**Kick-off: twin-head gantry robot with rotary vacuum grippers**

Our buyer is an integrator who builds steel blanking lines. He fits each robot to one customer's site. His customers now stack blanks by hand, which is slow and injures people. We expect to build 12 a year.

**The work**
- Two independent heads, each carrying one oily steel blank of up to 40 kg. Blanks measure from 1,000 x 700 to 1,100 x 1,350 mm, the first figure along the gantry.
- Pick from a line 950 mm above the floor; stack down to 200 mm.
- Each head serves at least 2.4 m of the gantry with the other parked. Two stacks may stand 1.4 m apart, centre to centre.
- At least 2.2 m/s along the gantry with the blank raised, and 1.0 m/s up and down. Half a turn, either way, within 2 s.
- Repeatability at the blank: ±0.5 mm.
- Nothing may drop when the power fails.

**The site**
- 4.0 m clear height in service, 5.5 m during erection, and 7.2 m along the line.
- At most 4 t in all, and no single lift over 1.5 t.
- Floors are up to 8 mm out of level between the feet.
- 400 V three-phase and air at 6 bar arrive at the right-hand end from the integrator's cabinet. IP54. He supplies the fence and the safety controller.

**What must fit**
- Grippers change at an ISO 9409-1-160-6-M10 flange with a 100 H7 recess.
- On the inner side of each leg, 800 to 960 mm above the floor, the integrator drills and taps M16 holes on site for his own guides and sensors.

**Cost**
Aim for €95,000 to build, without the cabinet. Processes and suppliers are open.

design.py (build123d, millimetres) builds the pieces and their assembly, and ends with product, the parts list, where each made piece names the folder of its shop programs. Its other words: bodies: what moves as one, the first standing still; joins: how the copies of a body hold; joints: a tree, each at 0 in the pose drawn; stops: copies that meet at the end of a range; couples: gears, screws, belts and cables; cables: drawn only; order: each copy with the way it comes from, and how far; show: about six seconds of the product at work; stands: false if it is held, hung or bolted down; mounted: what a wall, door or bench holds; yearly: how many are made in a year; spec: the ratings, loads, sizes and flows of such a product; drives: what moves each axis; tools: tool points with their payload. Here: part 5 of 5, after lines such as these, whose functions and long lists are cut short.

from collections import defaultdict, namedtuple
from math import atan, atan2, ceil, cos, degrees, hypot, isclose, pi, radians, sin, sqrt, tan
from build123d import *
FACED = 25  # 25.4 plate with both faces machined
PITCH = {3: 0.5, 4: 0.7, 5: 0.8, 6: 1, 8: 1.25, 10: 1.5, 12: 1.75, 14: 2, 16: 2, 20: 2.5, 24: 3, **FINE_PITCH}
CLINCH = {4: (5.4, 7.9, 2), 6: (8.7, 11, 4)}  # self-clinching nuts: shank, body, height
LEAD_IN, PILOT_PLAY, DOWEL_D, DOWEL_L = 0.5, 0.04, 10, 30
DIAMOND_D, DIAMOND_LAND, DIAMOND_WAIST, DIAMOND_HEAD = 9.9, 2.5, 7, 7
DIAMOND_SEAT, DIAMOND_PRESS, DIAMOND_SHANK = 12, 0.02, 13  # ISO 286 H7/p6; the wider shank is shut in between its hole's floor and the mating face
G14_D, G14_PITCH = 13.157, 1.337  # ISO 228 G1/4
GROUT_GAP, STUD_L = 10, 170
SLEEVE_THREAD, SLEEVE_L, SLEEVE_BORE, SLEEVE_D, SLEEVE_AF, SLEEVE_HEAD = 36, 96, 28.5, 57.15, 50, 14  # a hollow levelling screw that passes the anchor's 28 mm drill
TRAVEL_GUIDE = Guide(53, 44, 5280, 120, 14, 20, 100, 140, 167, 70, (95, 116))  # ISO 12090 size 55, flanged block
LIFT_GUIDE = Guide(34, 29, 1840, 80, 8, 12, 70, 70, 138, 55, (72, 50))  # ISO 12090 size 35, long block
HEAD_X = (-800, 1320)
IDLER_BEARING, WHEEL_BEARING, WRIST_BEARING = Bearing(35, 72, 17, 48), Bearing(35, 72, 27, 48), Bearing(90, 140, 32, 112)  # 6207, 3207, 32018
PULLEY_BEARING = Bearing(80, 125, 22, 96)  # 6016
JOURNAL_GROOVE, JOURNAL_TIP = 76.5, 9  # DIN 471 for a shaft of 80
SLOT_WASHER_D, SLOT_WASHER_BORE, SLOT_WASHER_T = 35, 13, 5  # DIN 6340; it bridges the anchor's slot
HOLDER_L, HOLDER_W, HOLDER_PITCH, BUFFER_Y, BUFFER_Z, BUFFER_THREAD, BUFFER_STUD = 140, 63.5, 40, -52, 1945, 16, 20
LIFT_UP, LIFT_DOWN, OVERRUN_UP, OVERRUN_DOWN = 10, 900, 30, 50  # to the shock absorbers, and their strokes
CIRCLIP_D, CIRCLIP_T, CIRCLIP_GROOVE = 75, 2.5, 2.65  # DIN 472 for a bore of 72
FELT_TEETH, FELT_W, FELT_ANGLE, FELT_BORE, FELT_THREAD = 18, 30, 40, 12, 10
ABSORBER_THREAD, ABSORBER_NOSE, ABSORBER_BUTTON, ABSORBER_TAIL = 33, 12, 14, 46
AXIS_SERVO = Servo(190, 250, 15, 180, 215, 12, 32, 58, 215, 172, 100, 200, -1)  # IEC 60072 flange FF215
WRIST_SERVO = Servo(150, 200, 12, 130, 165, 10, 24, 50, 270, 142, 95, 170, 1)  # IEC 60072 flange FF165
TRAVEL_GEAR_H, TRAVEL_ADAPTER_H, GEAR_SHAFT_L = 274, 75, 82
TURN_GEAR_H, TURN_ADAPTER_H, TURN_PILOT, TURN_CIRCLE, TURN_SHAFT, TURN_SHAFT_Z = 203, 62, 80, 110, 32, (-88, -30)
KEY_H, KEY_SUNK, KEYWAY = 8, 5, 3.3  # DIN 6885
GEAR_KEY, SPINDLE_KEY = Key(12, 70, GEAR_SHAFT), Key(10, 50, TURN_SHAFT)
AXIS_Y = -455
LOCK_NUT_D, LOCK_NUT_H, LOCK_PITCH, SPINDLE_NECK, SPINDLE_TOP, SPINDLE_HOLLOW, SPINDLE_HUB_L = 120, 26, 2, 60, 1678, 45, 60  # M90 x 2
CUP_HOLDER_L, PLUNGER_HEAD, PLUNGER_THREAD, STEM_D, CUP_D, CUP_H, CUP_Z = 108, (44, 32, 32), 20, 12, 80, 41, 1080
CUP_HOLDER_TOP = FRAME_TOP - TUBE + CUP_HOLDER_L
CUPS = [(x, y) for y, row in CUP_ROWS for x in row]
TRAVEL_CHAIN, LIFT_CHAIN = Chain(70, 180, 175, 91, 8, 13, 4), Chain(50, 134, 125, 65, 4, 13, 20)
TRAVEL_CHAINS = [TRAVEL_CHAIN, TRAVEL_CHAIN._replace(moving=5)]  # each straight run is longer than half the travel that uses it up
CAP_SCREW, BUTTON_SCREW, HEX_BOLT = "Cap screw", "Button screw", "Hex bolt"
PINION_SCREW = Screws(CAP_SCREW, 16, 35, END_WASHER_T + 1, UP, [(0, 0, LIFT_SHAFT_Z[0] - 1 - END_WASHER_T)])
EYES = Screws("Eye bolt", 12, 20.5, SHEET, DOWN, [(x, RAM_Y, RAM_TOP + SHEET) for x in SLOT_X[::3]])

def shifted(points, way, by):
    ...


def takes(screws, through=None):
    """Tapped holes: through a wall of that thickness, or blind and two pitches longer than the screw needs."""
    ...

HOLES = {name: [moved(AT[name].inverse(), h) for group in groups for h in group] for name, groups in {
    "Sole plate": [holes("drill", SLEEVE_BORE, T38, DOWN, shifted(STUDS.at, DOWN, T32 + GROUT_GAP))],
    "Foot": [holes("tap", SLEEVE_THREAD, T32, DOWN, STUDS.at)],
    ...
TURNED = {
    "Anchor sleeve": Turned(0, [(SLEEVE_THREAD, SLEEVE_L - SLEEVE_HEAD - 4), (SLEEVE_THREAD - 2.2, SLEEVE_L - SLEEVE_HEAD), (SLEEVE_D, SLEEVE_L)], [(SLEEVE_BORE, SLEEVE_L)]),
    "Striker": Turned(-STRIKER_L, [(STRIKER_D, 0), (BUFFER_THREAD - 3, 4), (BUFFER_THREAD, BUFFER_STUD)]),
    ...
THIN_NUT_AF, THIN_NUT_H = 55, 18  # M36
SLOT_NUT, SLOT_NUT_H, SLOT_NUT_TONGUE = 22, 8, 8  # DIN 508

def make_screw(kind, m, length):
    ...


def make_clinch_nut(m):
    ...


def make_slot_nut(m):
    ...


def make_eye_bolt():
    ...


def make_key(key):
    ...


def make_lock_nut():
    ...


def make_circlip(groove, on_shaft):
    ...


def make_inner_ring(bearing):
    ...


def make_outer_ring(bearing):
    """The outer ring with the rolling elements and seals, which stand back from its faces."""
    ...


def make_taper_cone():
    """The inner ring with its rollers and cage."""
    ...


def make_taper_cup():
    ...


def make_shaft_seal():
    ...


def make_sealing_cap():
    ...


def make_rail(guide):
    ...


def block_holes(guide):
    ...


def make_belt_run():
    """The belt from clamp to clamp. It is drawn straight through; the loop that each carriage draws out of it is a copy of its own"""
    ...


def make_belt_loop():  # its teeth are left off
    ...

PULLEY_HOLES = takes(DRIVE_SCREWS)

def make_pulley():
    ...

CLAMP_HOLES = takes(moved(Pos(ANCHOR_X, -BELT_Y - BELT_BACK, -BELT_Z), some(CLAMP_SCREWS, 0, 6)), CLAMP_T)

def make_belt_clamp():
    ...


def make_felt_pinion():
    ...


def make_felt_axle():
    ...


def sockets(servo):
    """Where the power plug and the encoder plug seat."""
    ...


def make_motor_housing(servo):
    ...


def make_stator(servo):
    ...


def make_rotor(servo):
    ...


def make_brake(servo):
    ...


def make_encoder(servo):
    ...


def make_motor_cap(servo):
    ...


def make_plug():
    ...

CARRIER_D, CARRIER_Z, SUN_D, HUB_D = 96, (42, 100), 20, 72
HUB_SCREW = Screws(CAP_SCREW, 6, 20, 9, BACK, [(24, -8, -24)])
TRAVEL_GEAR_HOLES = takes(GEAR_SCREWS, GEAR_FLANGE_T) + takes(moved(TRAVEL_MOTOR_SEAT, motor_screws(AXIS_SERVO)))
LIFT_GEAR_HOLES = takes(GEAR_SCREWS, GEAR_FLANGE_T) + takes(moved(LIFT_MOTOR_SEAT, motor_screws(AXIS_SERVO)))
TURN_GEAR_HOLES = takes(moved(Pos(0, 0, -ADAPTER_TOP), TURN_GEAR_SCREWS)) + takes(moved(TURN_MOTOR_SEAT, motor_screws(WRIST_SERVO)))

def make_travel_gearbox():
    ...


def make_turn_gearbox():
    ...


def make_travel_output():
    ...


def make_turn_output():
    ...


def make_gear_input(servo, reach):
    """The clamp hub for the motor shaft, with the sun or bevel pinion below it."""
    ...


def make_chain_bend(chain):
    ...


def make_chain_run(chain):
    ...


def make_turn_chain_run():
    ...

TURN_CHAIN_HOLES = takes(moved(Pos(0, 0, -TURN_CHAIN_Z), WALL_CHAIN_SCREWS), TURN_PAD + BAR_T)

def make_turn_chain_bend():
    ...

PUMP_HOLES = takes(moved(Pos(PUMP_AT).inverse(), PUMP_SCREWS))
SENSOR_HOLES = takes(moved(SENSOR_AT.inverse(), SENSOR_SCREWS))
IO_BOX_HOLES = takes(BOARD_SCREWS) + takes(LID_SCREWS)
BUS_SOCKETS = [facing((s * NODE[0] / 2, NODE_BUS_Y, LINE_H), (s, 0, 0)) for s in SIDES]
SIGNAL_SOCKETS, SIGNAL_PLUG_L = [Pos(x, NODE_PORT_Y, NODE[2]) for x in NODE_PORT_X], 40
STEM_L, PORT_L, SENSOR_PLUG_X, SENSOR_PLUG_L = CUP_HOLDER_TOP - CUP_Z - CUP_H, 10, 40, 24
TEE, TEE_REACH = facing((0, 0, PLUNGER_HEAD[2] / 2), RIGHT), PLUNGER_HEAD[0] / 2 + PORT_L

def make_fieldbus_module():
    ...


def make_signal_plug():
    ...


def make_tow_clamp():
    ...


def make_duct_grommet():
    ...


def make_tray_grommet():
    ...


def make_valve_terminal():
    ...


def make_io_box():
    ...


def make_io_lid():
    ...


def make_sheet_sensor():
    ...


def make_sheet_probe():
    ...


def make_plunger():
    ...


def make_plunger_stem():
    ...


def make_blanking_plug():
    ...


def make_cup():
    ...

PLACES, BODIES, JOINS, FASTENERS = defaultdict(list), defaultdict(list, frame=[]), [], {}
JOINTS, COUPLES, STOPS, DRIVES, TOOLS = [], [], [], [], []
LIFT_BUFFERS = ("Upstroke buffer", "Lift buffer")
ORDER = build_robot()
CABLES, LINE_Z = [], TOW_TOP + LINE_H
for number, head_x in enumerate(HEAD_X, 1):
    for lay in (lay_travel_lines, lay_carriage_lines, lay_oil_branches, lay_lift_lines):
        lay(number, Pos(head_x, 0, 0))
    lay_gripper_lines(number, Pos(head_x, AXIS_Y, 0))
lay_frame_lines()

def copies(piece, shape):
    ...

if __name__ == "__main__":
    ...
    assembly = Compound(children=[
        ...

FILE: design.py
        *copies("Travel gearbox", make_travel_gearbox()),  # Travel gearbox
        *copies("Travel gearbox output", make_travel_output()),  # Travel gearbox output
        *copies("Travel gearbox input", make_gear_input(AXIS_SERVO, TRAVEL_GEAR_H - CARRIER_Z[0] - 20)),  # Travel gearbox input
        *copies("Pulley", make_pulley()),  # Pulley
        *copies("Pulley bearing inner ring", make_inner_ring(PULLEY_BEARING)),  # Pulley bearing inner ring
        *copies("Pulley bearing outer ring", make_outer_ring(PULLEY_BEARING)),  # Pulley bearing outer ring
        *copies("Axis motor housing", make_motor_housing(AXIS_SERVO)),  # Axis motor housing
        *copies("Axis motor stator", make_stator(AXIS_SERVO)),  # Axis motor stator
        *copies("Axis motor brake", make_brake(AXIS_SERVO)),  # Axis motor brake
        *copies("Axis motor encoder", make_encoder(AXIS_SERVO)),  # Axis motor encoder
        *copies("Axis motor cap", make_motor_cap(AXIS_SERVO)),  # Axis motor cap
        *copies("Axis motor rotor", make_rotor(AXIS_SERVO)),  # Axis motor rotor
        *copies("Motor plug", make_plug()),  # Motor plug
        *copies("Belt loop", make_belt_loop()),  # Belt loop
        *copies("Belt", make_belt_run()),  # Belt
        *copies("Belt clamp", make_belt_clamp()),  # Belt clamp
        *copies("Slot nut M8", make_slot_nut(8)),  # Slot nut M8
        *copies("Slot nut M12", make_slot_nut(12)),  # Slot nut M12
        *copies("Lift rail", make_rail(LIFT_GUIDE)),  # Lift rail
        *copies("Eye bolt", make_eye_bolt()),  # Eye bolt
        *copies("Wheel bearing inner ring", make_inner_ring(WHEEL_BEARING)),  # Wheel bearing inner ring
        *copies("Wheel bearing outer ring", make_outer_ring(WHEEL_BEARING)),  # Wheel bearing outer ring
        *copies("Circlip", make_circlip(CIRCLIP_D, False)),  # Circlip
        *copies("Journal circlip", make_circlip(JOURNAL_GROOVE, True)),  # Journal circlip
        *copies("Felt pinion", make_felt_pinion()),  # Felt pinion
        *copies("Felt pinion axle", make_felt_axle()),  # Felt pinion axle
        *copies("Fieldbus module", make_fieldbus_module()),  # Fieldbus module
        *copies("Bus plug", make_plug()),  # Bus plug
        *copies("Signal plug", make_signal_plug()),  # Signal plug
        *copies("Tow clamp", make_tow_clamp()),  # Tow clamp
        *copies("Travel chain run", make_chain_run(TRAVEL_CHAIN)),  # Travel chain run
        *copies("Left travel chain bend", make_chain_bend(TRAVEL_CHAINS[0])),  # Left travel chain bend
        *copies("Lift chain run", make_chain_run(LIFT_CHAIN)),  # Lift chain run
        *copies("Lift chain bend", make_chain_bend(LIFT_CHAIN)),  # Lift chain bend
        *copies("Clinch nut M4", make_clinch_nut(4)),  # Clinch nut M4
        *copies("Duct grommet", make_duct_grommet()),  # Duct grommet
        *copies("Shaft seal", make_shaft_seal()),  # Shaft seal
        *copies("Wrist bearing inner ring", make_taper_cone()),  # Wrist bearing inner ring
        *copies("Wrist bearing outer ring", make_taper_cup()),  # Wrist bearing outer ring
        *copies("Sealing cap", make_sealing_cap()),  # Sealing cap
        *copies("Lock nut", make_lock_nut()),  # Lock nut
        *copies("Turn gearbox", make_turn_gearbox()),  # Turn gearbox
        *copies("Turn gearbox output", make_turn_output()),  # Turn gearbox output
        *copies("Turn gearbox input", make_gear_input(WRIST_SERVO, TURN_GEAR_H - CARRIER_Z[0] - 20)),  # Turn gearbox input
        *copies("Spindle key", make_key(SPINDLE_KEY)),  # Spindle key
        *copies("Wrist motor housing", make_motor_housing(WRIST_SERVO)),  # Wrist motor housing
        *copies("Wrist motor stator", make_stator(WRIST_SERVO)),  # Wrist motor stator
        *copies("Wrist motor brake", make_brake(WRIST_SERVO)),  # Wrist motor brake
        *copies("Wrist motor encoder", make_encoder(WRIST_SERVO)),  # Wrist motor encoder
        *copies("Wrist motor cap", make_motor_cap(WRIST_SERVO)),  # Wrist motor cap
        *copies("Wrist motor rotor", make_rotor(WRIST_SERVO)),  # Wrist motor rotor
        *copies("Tray grommet", make_tray_grommet()),  # Tray grommet
        *copies("Plunger", make_plunger()),  # Plunger
        *copies("Plunger stem", make_plunger_stem()),  # Plunger stem
        *copies("Blanking plug", make_blanking_plug()),  # Blanking plug
        *copies("Suction cup", make_cup()),  # Suction cup
        *copies("Valve terminal", make_valve_terminal()),  # Valve terminal
        *copies("Sheet sensor", make_sheet_sensor()),  # Sheet sensor
        *copies("Sheet probe", make_sheet_probe()),  # Sheet probe
        *copies("Distribution box", make_io_box()),  # Distribution box
        *copies("Distribution box lid", make_io_lid()),  # Distribution box lid
        *copies("Turn chain run", make_turn_chain_run()),  # Turn chain run
        *copies("Turn chain bend", make_turn_chain_bend()),  # Turn chain bend
        *copies("Right travel chain bend", make_chain_bend(TRAVEL_CHAINS[1])),  # Right travel chain bend
        *copies("Button screw M4x8", make_screw(BUTTON_SCREW, 4, 8)),  # Button screw M4x8
        *copies("Button screw M4x16", make_screw(BUTTON_SCREW, 4, 16)),  # Button screw M4x16
        *copies("Button screw M6x10", make_screw(BUTTON_SCREW, 6, 10)),  # Button screw M6x10
        *copies("Button screw M6x12", make_screw(BUTTON_SCREW, 6, 12)),  # Button screw M6x12
        *copies("Button screw M6x16", make_screw(BUTTON_SCREW, 6, 16)),  # Button screw M6x16
        *copies("Button screw M8x16", make_screw(BUTTON_SCREW, 8, 16)),  # Button screw M8x16
        *copies("Cap screw M3x6", make_screw(CAP_SCREW, 3, 6)),  # Cap screw M3x6
        *copies("Cap screw M4x10", make_screw(CAP_SCREW, 4, 10)),  # Cap screw M4x10
        *copies("Cap screw M5x16", make_screw(CAP_SCREW, 5, 16)),  # Cap screw M5x16
        *copies("Cap screw M5x35", make_screw(CAP_SCREW, 5, 35)),  # Cap screw M5x35
        *copies("Cap screw M5x40", make_screw(CAP_SCREW, 5, 40)),  # Cap screw M5x40
        *copies("Cap screw M6x12", make_screw(CAP_SCREW, 6, 12)),  # Cap screw M6x12
        *copies("Cap screw M6x16", make_screw(CAP_SCREW, 6, 16)),  # Cap screw M6x16

        *copies("Cap screw M6x20", make_screw(CAP_SCREW, 6, 20)),  # Cap screw M6x20
        *copies("Cap screw M6x25", make_screw(CAP_SCREW, 6, 25)),  # Cap screw M6x25
        *copies("Cap screw M6x30", make_screw(CAP_SCREW, 6, 30)),  # Cap screw M6x30
        *copies("Cap screw M6x35", make_screw(CAP_SCREW, 6, 35)),  # Cap screw M6x35
        *copies("Cap screw M6x60", make_screw(CAP_SCREW, 6, 60)),  # Cap screw M6x60
        *copies("Cap screw M8x25", make_screw(CAP_SCREW, 8, 25)),  # Cap screw M8x25
        *copies("Cap screw M8x35", make_screw(CAP_SCREW, 8, 35)),  # Cap screw M8x35
        *copies("Cap screw M8x40", make_screw(CAP_SCREW, 8, 40)),  # Cap screw M8x40
        *copies("Cap screw M8x45", make_screw(CAP_SCREW, 8, 45)),  # Cap screw M8x45
        *copies("Cap screw M10x30", make_screw(CAP_SCREW, 10, 30)),  # Cap screw M10x30
        *copies("Cap screw M10x35", make_screw(CAP_SCREW, 10, 35)),  # Cap screw M10x35
        *copies("Cap screw M10x40", make_screw(CAP_SCREW, 10, 40)),  # Cap screw M10x40
        *copies("Cap screw M10x45", make_screw(CAP_SCREW, 10, 45)),  # Cap screw M10x45
        *copies("Cap screw M10x50", make_screw(CAP_SCREW, 10, 50)),  # Cap screw M10x50
        *copies("Cap screw M10x90", make_screw(CAP_SCREW, 10, 90)),  # Cap screw M10x90
        *copies("Cap screw M12x35", make_screw(CAP_SCREW, 12, 35)),  # Cap screw M12x35
        *copies("Cap screw M12x40", make_screw(CAP_SCREW, 12, 40)),  # Cap screw M12x40
        *copies("Cap screw M12x45", make_screw(CAP_SCREW, 12, 45)),  # Cap screw M12x45
        *copies("Cap screw M12x50", make_screw(CAP_SCREW, 12, 50)),  # Cap screw M12x50
        *copies("Cap screw M12x110", make_screw(CAP_SCREW, 12, 110)),  # Cap screw M12x110
        *copies("Cap screw M12x120", make_screw(CAP_SCREW, 12, 120)),  # Cap screw M12x120
        *copies("Cap screw M12x240", make_screw(CAP_SCREW, 12, 240)),  # Cap screw M12x240
        *copies("Cap screw M12x260", make_screw(CAP_SCREW, 12, 260)),  # Cap screw M12x260
        *copies("Cap screw M14x25", make_screw(CAP_SCREW, 14, 25)),  # Cap screw M14x25
        *copies("Cap screw M14x45", make_screw(CAP_SCREW, 14, 45)),  # Cap screw M14x45
        *copies("Cap screw M16x35", make_screw(CAP_SCREW, 16, 35)),  # Cap screw M16x35
        *copies("Hex bolt M12x30", make_screw(HEX_BOLT, 12, 30)),  # Hex bolt M12x30
        *copies("Hex bolt M12x80", make_screw(HEX_BOLT, 12, 80)),  # Hex bolt M12x80
        *copies("Hex bolt M16x35", make_screw(HEX_BOLT, 16, 35)),  # Hex bolt M16x35
    ])

# ---------------------------------------------------------------- the product
S235, DC01, C45, GEAR_STEEL = "mild steel S235", "steel DC01", "steel C45", "case-hardening steel 16MnCr5"
AL6061, AL6063, AL5052 = "aluminium 6061-T6", "aluminium 6063-T6", "aluminium 5052-H32"
GREY, PALE, BLACK, NAVY, SIGN_BLUE = "#b8b0a5 paint", "#c6c3be paint", "#232324 paint", "#232a78 paint", "#1f66b8 paint"
BLACKENED, BRIGHT, NATURAL, CHAIN_BLACK = "blackened steel", "steel", "aluminium", "#1e1e1e plastic"
MADE = {
    (S235, GREY): "Sole plate, Foot, Column, Gusset, Column pad, Column cap, Beam pad, Beam, Beam end, Rail seat, Lifting lug, End stop, Jack block, Anchor foot, Anchor upright, "
                  "Trough, Trough bracket, Connector plate, Skirt, Lift bracket, Tow arm",
    (S235, PALE): "Feed side, Feed roof, Feed floor",
    (S235, BLACKENED): "Buffer holder, Lift stop, Dog, Rack bar, Setting block",
    (S235, "zinc steel"): "Cam, Flag",
    (S235, BRIGHT): "Block shim",
    (S235, BLACK): "Chain mast, Mast rib",
    (DC01, PALE): "Duct, Duct cover, Cable cover",
    (C45, BLACKENED): "Anchor sleeve, Striker, Short striker, Idler spacer, Collar, Axle washer, End washer, Adapter, Rack, Pulley journal, Pulley spacer, Centring ring",
    ("alloy steel 42CrMo4", BLACKENED): "Idler axle, Wheel axle, Pulley hub",
    (C45, BRIGHT): "Spindle",
    (GEAR_STEEL, BRIGHT): "Pinion, Lift wheel",
    (AL6061, GREY): "Carriage plate, Deck, Cheek, Rib, Idler tie",
    (AL6061, "#3a3a3c paint"): "Chain plate, Duct bracket",
    (AL6061, NATURAL): "Idler roller, Wrist housing, Hub plate, Frame end, Frame side, Cross bar, Outer tie, Inner tie, Post, Strut, Right brace, Left brace, Tray bar, Cup holder, Shelf, Sensor shelf",
    (AL6063, NATURAL): "Ram",
    (AL5052, NATURAL): "Ram cap, Drum disc, Drum, Tray floor, Tray wall, Seam strap",
    (AL5052, SIGN_BLUE): "Sign, Ring sign",
    ("FR4", "green plastic"): "Distribution board",
}


def bought(name, finish, grams, threads=(), **words):
    return {"bought": name, "finish": finish, "grams": grams, **({"threads": list(threads)} if threads else {}), **words}


def thread(male, d, start, end, pitch=None):
    """A thread between two points, or between two heights on the z axis."""
    ends = [[0, 0, p] if isinstance(p, (int, float)) else list(p) for p in (start, end)]
    return {"male": male, "d": d, "pitch": pitch or PITCH[d], "from": ends[0], "to": ends[1]}


def tapped(table):
    return [thread(False, h.d, p, q) for h in table if h.kind == "tap" for p, q in zip(h.at, shifted(h.at, h.way, h.depth))]


def motor_pieces(size, servo, name, grams):
    plugs = [thread(True, 23, seat.position, (seat * Pos(0, 0, 12)).position, 1) for seat in sockets(servo)]
    parts = zip(("housing", "stator", "rotor", "brake", "encoder", "cap"), (BLACK, "copper", BRIGHT, "zinc steel", NATURAL, "#333335 paint"), grams)
    return {f"{size} motor {part}": bought(name, finish, mass, plugs if part == "housing" else ()) for part, finish, mass in parts}


def gearbox_pieces(axis, name, case_holes, shaft_holes, grams):
    return {f"{axis} gearbox": bought(name, NAVY, grams[0], tapped(case_holes)), f"{axis} gearbox output": bought(name, BRIGHT, grams[1], tapped(shaft_holes)),
            f"{axis} gearbox input": bought(name, BRIGHT, grams[2], tapped(takes(HUB_SCREW, HUB_D / 3)))}


def bearing_pieces(size, name, grams, outer_share=0.65):
    return {f"{size} bearing inner ring": bought(name, BRIGHT, (1 - outer_share) * grams), f"{size} bearing outer ring": bought(name, BRIGHT, outer_share * grams)}


BELT_NAME = "open-ended toothed belt AT20, 150 wide, polyurethane with steel cords, in one length of 6.76 m round both pulleys"
FELT_NAME, SENSOR_NAME = "felt lubricating pinion, module 3, 18 teeth, on its hollow M10 axle", "double-sheet sensor 24 V 10 W with sprung probe"
PLUNGER_NAME = "suction cup plunger M20, sprung inside, stroke 25, with G1/4 end, self-closing flow valve and swivel push-in tee"
PIECES = {
    **{name: {"folder": name.lower().replace(" ", "_"), "material": material, "finish": finish} for (material, finish), names in MADE.items() for name in names.split(", ")},
    **FASTENERS,
    **motor_pieces("Axis", AXIS_SERVO, "AC servo motor 400 V, 20 N m, 3000 rpm, 14 A, with 24 V 43 N m brake and multi-turn encoder", (6000, 10500, 5500, 2200, 300, 700)),
    **motor_pieces("Wrist", WRIST_SERVO, "AC servo motor 400 V, 8 N m, 3000 rpm, 6 A, with 24 V 6 N m brake and multi-turn encoder", (3600, 5600, 3200, 1100, 300, 500)),
    **gearbox_pieces("Travel", "planetary gearbox size 140, 10:1, 600 N m peak", TRAVEL_GEAR_HOLES, (), (11500, 5000, 900)),
    **gearbox_pieces("Lift", "right-angle planetary gearbox size 140, 10:1, 480 N m peak", LIFT_GEAR_HOLES, takes(PINION_SCREW), (16000, 5500, 800)),
    **gearbox_pieces("Turn", "two-stage planetary gearbox size 100, 40:1, 180 N m, 300 N m peak", TURN_GEAR_HOLES, (), (5500, 2600, 700)),
    **bearing_pieces("Idler", "sealed ball bearing 6207-2RS, 35 x 72 x 17", 290),
    **bearing_pieces("Pulley", "sealed ball bearing 6016-2RS, 80 x 125 x 22", 890),
    **bearing_pieces("Wheel", "sealed double-row ball bearing 3207-2RS, 35 x 72 x 27", 440),
    **bearing_pieces("Wrist", "taper roller bearing 32018 X, 90 x 140 x 32", 1750, 0.25),  # its rollers go with the inner ring
    "Anchor stud": {"bought": f"ROD M24x{STUD_L}"}, "Washer M24": {"bought": "ISO7089 M24"}, "Dowel": {"bought": f"ISO2338 {DOWEL_D}x{DOWEL_L}"},
    "Washer M16": {"bought": "ISO7089 M16"}, "Slot washer": bought(f"hardened heavy washer DIN 6340, {SLOT_WASHER_BORE} x {SLOT_WASHER_D} x {SLOT_WASHER_T}", BLACKENED, 33),
    "Nut M24": {"bought": "ISO4032 M24"}, "Axle nut": {"bought": "ISO7040 M24"}, **{f"Clinch nut M{m}": {"bought": f"CLINCH M{m}"} for m in CLINCH},
    **{f"Slot nut M{m}": bought(f"T-slot nut DIN 508 M{m} x 14", BLACKENED, 35, [thread(False, m, SLOT_NUT_TONGUE, -SLOT_NUT_H)]) for m in (8, 12)},
    **{f"{name} key": bought(f"parallel key DIN 6885 A {key.width} x {KEY_H} x {key.length}", BRIGHT, round(0.06 * key.width * key.length))
       for name, key in (("Gear", GEAR_KEY), ("Spindle", SPINDLE_KEY))},
    "Diamond pin": bought(f"hardened diamond locating pin, head {DIAMOND_D} x {DIAMOND_HEAD}, press-fit shank {DIAMOND_SEAT} p6 x {DIAMOND_SHANK}", BRIGHT, 14),
    "Eye bolt": bought("lifting eye bolt DIN 580 M12", "zinc steel", 180, [thread(True, EYES.m, 0, -EYES.length)]),
    "Sleeve nut": bought("thin hexagon nut ISO 8675 M36 x 1.5", "zinc steel", 220, [thread(False, SLEEVE_THREAD, 0, THIN_NUT_H)]),
    "Service pin": bought("ball lock pin 20 x 100, precipitation-hardened", "stainless steel", 420),
    "Felt pinion": bought(FELT_NAME, "#d9d2bd plastic", 30), "Felt pinion axle": bought(FELT_NAME, "zinc steel", 90, [thread(True, FELT_THREAD, 0, FACED)]),
    "Lock nut": bought("precision shaft lock nut M90 x 2, 120 x 26, with three axial locking screws", BRIGHT, 950, [thread(False, WRIST_BEARING.bore, 0, LOCK_NUT_H, LOCK_PITCH)]),
    "Circlip": bought("circlip DIN 472 72 x 2.5", BLACKENED, 18, material="spring steel", flexible=True),
    "Journal circlip": bought("circlip DIN 471 80 x 2.5", BLACKENED, 27, material="spring steel", flexible=True),
    "Shaft seal": bought("radial shaft seal form A 100 x 140 x 12", "black rubber", 110, material="rubber NBR"),
    "Sealing cap": bought("bore sealing cap 45 x 7", "black rubber", 15, material="rubber NBR"),
    "Tray grommet": bought("open grommet for a slot of 60 x 80 in 3 mm sheet", "black rubber", 12, material="rubber NBR"),
    "Duct grommet": bought("open grommet for a slot of 34 x 130 in 2 mm sheet", "black rubber", 10, material="rubber NBR"),
    "Cable clamp": bought("two-tier clamp block for 18 cables", CHAIN_BLACK, 130, material="PP"),
    "Tow clamp": bought("strain relief clamp block for 9 cables", CHAIN_BLACK, 170, material="PP"),
    "Earth lug": bought("ring cable lug M6, 10 mm2", "zinc steel", 5),
    "Blanking plug": bought("push-in blanking plug 8", CHAIN_BLACK, 1, material="PA6"),
    "Travel rail": bought("linear guide rail size 55, 5280 long", BRIGHT, 80000),
    "Lift rail": bought("linear guide rail size 35, 1840 long", BLACKENED, 11600),
    "Travel block": bought("flanged linear ball runner block size 55", BRIGHT, 5200, tapped(block_holes(TRAVEL_GUIDE))),
    "Lift block": bought("long linear ball runner block size 35", BRIGHT, 1900, tapped(block_holes(LIFT_GUIDE))),
    "Belt": bought(BELT_NAME, "#73716d plastic", 8500, material="TPU"),
    "Belt loop": bought(BELT_NAME, "#2f2d2c plastic", 1000, material="TPU"),
    "Pulley": bought("flanged toothed pulley AT20, hard-anodised aluminium, 28 teeth, 160 wide, bored 125 N7", "#3a3a3c paint", 4700, tapped(PULLEY_HOLES)),
    "Belt clamp": bought("toothed belt clamp plate AT20, 150 wide", NATURAL, 1900, tapped(CLAMP_HOLES)),
    "Travel buffer": bought("polyurethane crane buffer 56 x 150, 400 J, stud M16", "#2c2c2c plastic", 450, [thread(True, BUFFER_THREAD, 0, -BUFFER_STUD)]),
    **{piece: bought(f"hydraulic safety shock absorber M33 x 1.5 with lock nut, stroke {stroke}, {joules} J", BLACKENED, mass, [thread(True, ABSORBER_THREAD, 0, -stroke - ABSORBER_TAIL)])
       for piece, stroke, joules, mass in zip(LIFT_BUFFERS, (OVERRUN_UP, OVERRUN_DOWN), (500, 800), (500, 650))},  # at full speed ram, blank and rotor bring 410 J up and 650 J down
    **{f"{axis} chain {part}": bought(name, CHAIN_BLACK, mass, tapped(TURN_CHAIN_HOLES) if (axis, part) == ("Turn", "bend") else (), material="PA6-GF30")
       for axis, name, masses in (("Lift", "energy chain 50 x 134, R125, with end brackets", (1700, 1500)),
                                  ("Turn", "reverse-bend energy chain 36 x 70, with end brackets", (600, 2400))) for part, mass in zip(("run", "bend"), masses)},
    **{piece: bought("energy chain 70 x 180, R175, with end brackets", CHAIN_BLACK, mass, material="PA6-GF30")
       for piece, mass in (("Travel chain run", 4000), ("Left travel chain bend", 4400), ("Right travel chain bend", 3500))},
    "Motor plug": bought("keyed circular plug M23, 630 V 30 A", "nickel", 140, [thread(False, 23, 0, 14, 1)]),
    "Bus plug": bought("keyed hybrid plug M23, 24 V 8 A and fieldbus", "nickel", 140, [thread(False, 23, 0, 14, 1)]),
    "Signal plug": bought("keyed plug M12, 24 V 4 A", CHAIN_BLACK, 15, [thread(False, 12, 0, 10, 1)]),
    "Fieldbus module": bought("fieldbus I/O module IP67 24 V, with two safe inputs, one switched 2 A output and hybrid sockets in and out", BLACK, 650,
                              [thread(True, d, seat.position, (seat * Pos(0, 0, length)).position, 1) for seats, d, length in ((BUS_SOCKETS, 23, 12), (SIGNAL_SOCKETS, 12, 8)) for seat in seats]),
    "Connector": bought("modular heavy-duty connector 24 B, 690 V 40 A, with signal and air modules", "#8a8d90 paint", 550),
    "Stop button": bought("emergency stop button in its box, two channels, 24 V 2 A", "#d8b400 plastic", 260),
    "Lift switch": bought("inductive position switch 24 V, range 8 mm", "#4a66a8 plastic", 110),
    "Travel switch": bought("inductive position switch 24 V, angled head, range 15 mm", "#d0cdc6 plastic", 180),
    "Lubricant pump": bought("lubricant pump 24 V 5 W with 250 ml tank", "#dcdad4 plastic", 1100, tapped(PUMP_HOLES)),
    "Lubricant distributor": bought("progressive lubricant distributor, 9 outlets", "#eeeae2 paint", 1500),
    "Valve terminal": bought("fieldbus valve terminal 24 V 12 W with four vacuum ejectors, check valves and vacuum switches", "#e6e4df paint", 2600),
    "Sheet sensor": bought(SENSOR_NAME, BLACK, 1000, tapped(SENSOR_HOLES)), "Sheet probe": bought(SENSOR_NAME, BLACK, 400),
    "Distribution box": bought("die-cast enclosure IP65 150 x 84 x 63 with cable glands", BLACK, 380, tapped(IO_BOX_HOLES)),
    "Distribution box lid": bought("clear lid for the die-cast enclosure 150 x 84", "clear", 45, material="PC"),
    "Plunger": bought(PLUNGER_NAME, NATURAL, 250, [thread(True, PLUNGER_THREAD, 0, -30)]),
    "Plunger stem": bought(PLUNGER_NAME, BRIGHT, 70, [thread(True, G14_D, -STEM_L, -STEM_L - PORT_L, G14_PITCH)]),
    "Suction cup": bought("bell suction cup 80 for oily sheet, G1/4", "#7a4a38 plastic", 60, [thread(False, G14_D, CUP_H, CUP_H - PORT_L - 3, G14_PITCH)], material="rubber NBR"),
}
for striker in ("Striker", "Short striker"):
    PIECES[striker]["threads"] = [thread(True, BUFFER_THREAD, 4, BUFFER_STUD)]
PIECES["Anchor sleeve"]["threads"] = [thread(True, SLEEVE_THREAD, 0, TURNED["Anchor sleeve"].outside[0][1])]
for tapped_piece in ("Buffer holder", "End stop", "Foot"):
    PIECES[tapped_piece]["threads"] = tapped(HOLES[tapped_piece])


def pose(seconds, travel, lift, turn):
    return {"move": {f"{axis} {n}": values[n - 1] for axis, values in (("travel", travel), ("lift", lift), ("turn", turn)) for n in (1, 2)}, "seconds": seconds}


FIRST_CUP = (HEAD_X[0] + CUPS[0][0], AXIS_Y + CUPS[0][1])
PICK, PLACE, SWUNG = (150, -150), (-1000, 400), (180, -90)
product = {
    "name": "Twin-head gantry robot with rotary vacuum grippers",
    "yearly": 12,
    # It works inside the cell's fence, which is left out, so belt, pulleys and gears have no guards of their own.
    # The ranges end on the buffers; a travel buffer takes a head at 1 m/s (340 J). The safety controller keeps these limits:
    #   a head that is not braking as it passes its cam is stopped (330 from full speed, 695 by the brake alone), and the heads close on each other at 1 m/s at most over the last 900;
    #   whether it turns or travels, a gripper that is not at 0 or 180 degrees stays 880 from a column's gussets and 1760 from the other head;
    #   with its ram more than 600 down, a head travels at 0.25 m/s at most.
    "pieces": PIECES, "bodies": BODIES, "joins": JOINS, "joints": JOINTS, "stops": STOPS, "couples": COUPLES, "drives": DRIVES, "tools": TOOLS,
    # Supply, from the cabinet through one connector a head:
    #   400 V three-phase from three fused servo drives: travel 14 A (42 A for under a second), lift 14 A (limited to 36 A for its gearbox), turn 3.6 A (limited to 6 A), each on an orange screened 4 x 2.5 mm2 cable with its earth core.
    #   Motor cables, encoder cables and the air hose run uncut from the connector to their plugs.
    #   Earth also goes to a lug on the frame, on each carriage and on each ram; the grippers carry 24 V only.
    #   24 V from each drive's brake output, 1 A, on a pair in the same cable. 10 V 0.2 A and data for each encoder, on a grey cable to its drive.
    #   24 V 4 A and the fieldbus, on the dark hybrid cable. The carriage's fieldbus module reads both position switches and switches the lubricant pump (black leads);
    #   on the gripper the fused distribution board passes it to the valve terminal (0.5 A) and the double-sheet sensor (0.4 A, two red leads).
    #   Air at 6 bar, on the blue hose to the valve terminal; each of its four ejectors serves one row of cups, and the flow valve of an uncovered cup shuts.
    #   The stop button's two channels go to the safety controller, which takes the torque off all six drives and drops the brakes.
    "cables": CABLES,
    "order": ORDER,
    "show": [pose(1.2, PICK, (-800, -800), (0, 0)), pose(1, PICK, (-100, -100), (0, 0)), pose(1.6, PLACE, (-100, -100), SWUNG),
             pose(0.9, PLACE, (-700, -550), SWUNG), pose(1, PLACE, (0, 0), SWUNG), pose(1.6, (0, 0), (0, 0), (0, 0))],
    "stands": False, "mounted": [name for name in BODIES["frame"] if name.startswith(("Sole plate", "Anchor stud"))],
    "spec": {"grams": 3500000,  # an estimate: 3200 kg for the robot and 300 kg for its sole plates
             "volts": 400, "ip": 54,
             "flows": [{"of": "air", "bar": 0.8, "bore": 5, "in": [*FIRST_CUP, CUP_Z + CUP_H / 2 + 2],
                        "out": [FIRST_CUP[0] + TEE_REACH - 2, FIRST_CUP[1], CUP_HOLDER_TOP + PLUNGER_HEAD[2] / 2]}]},
}
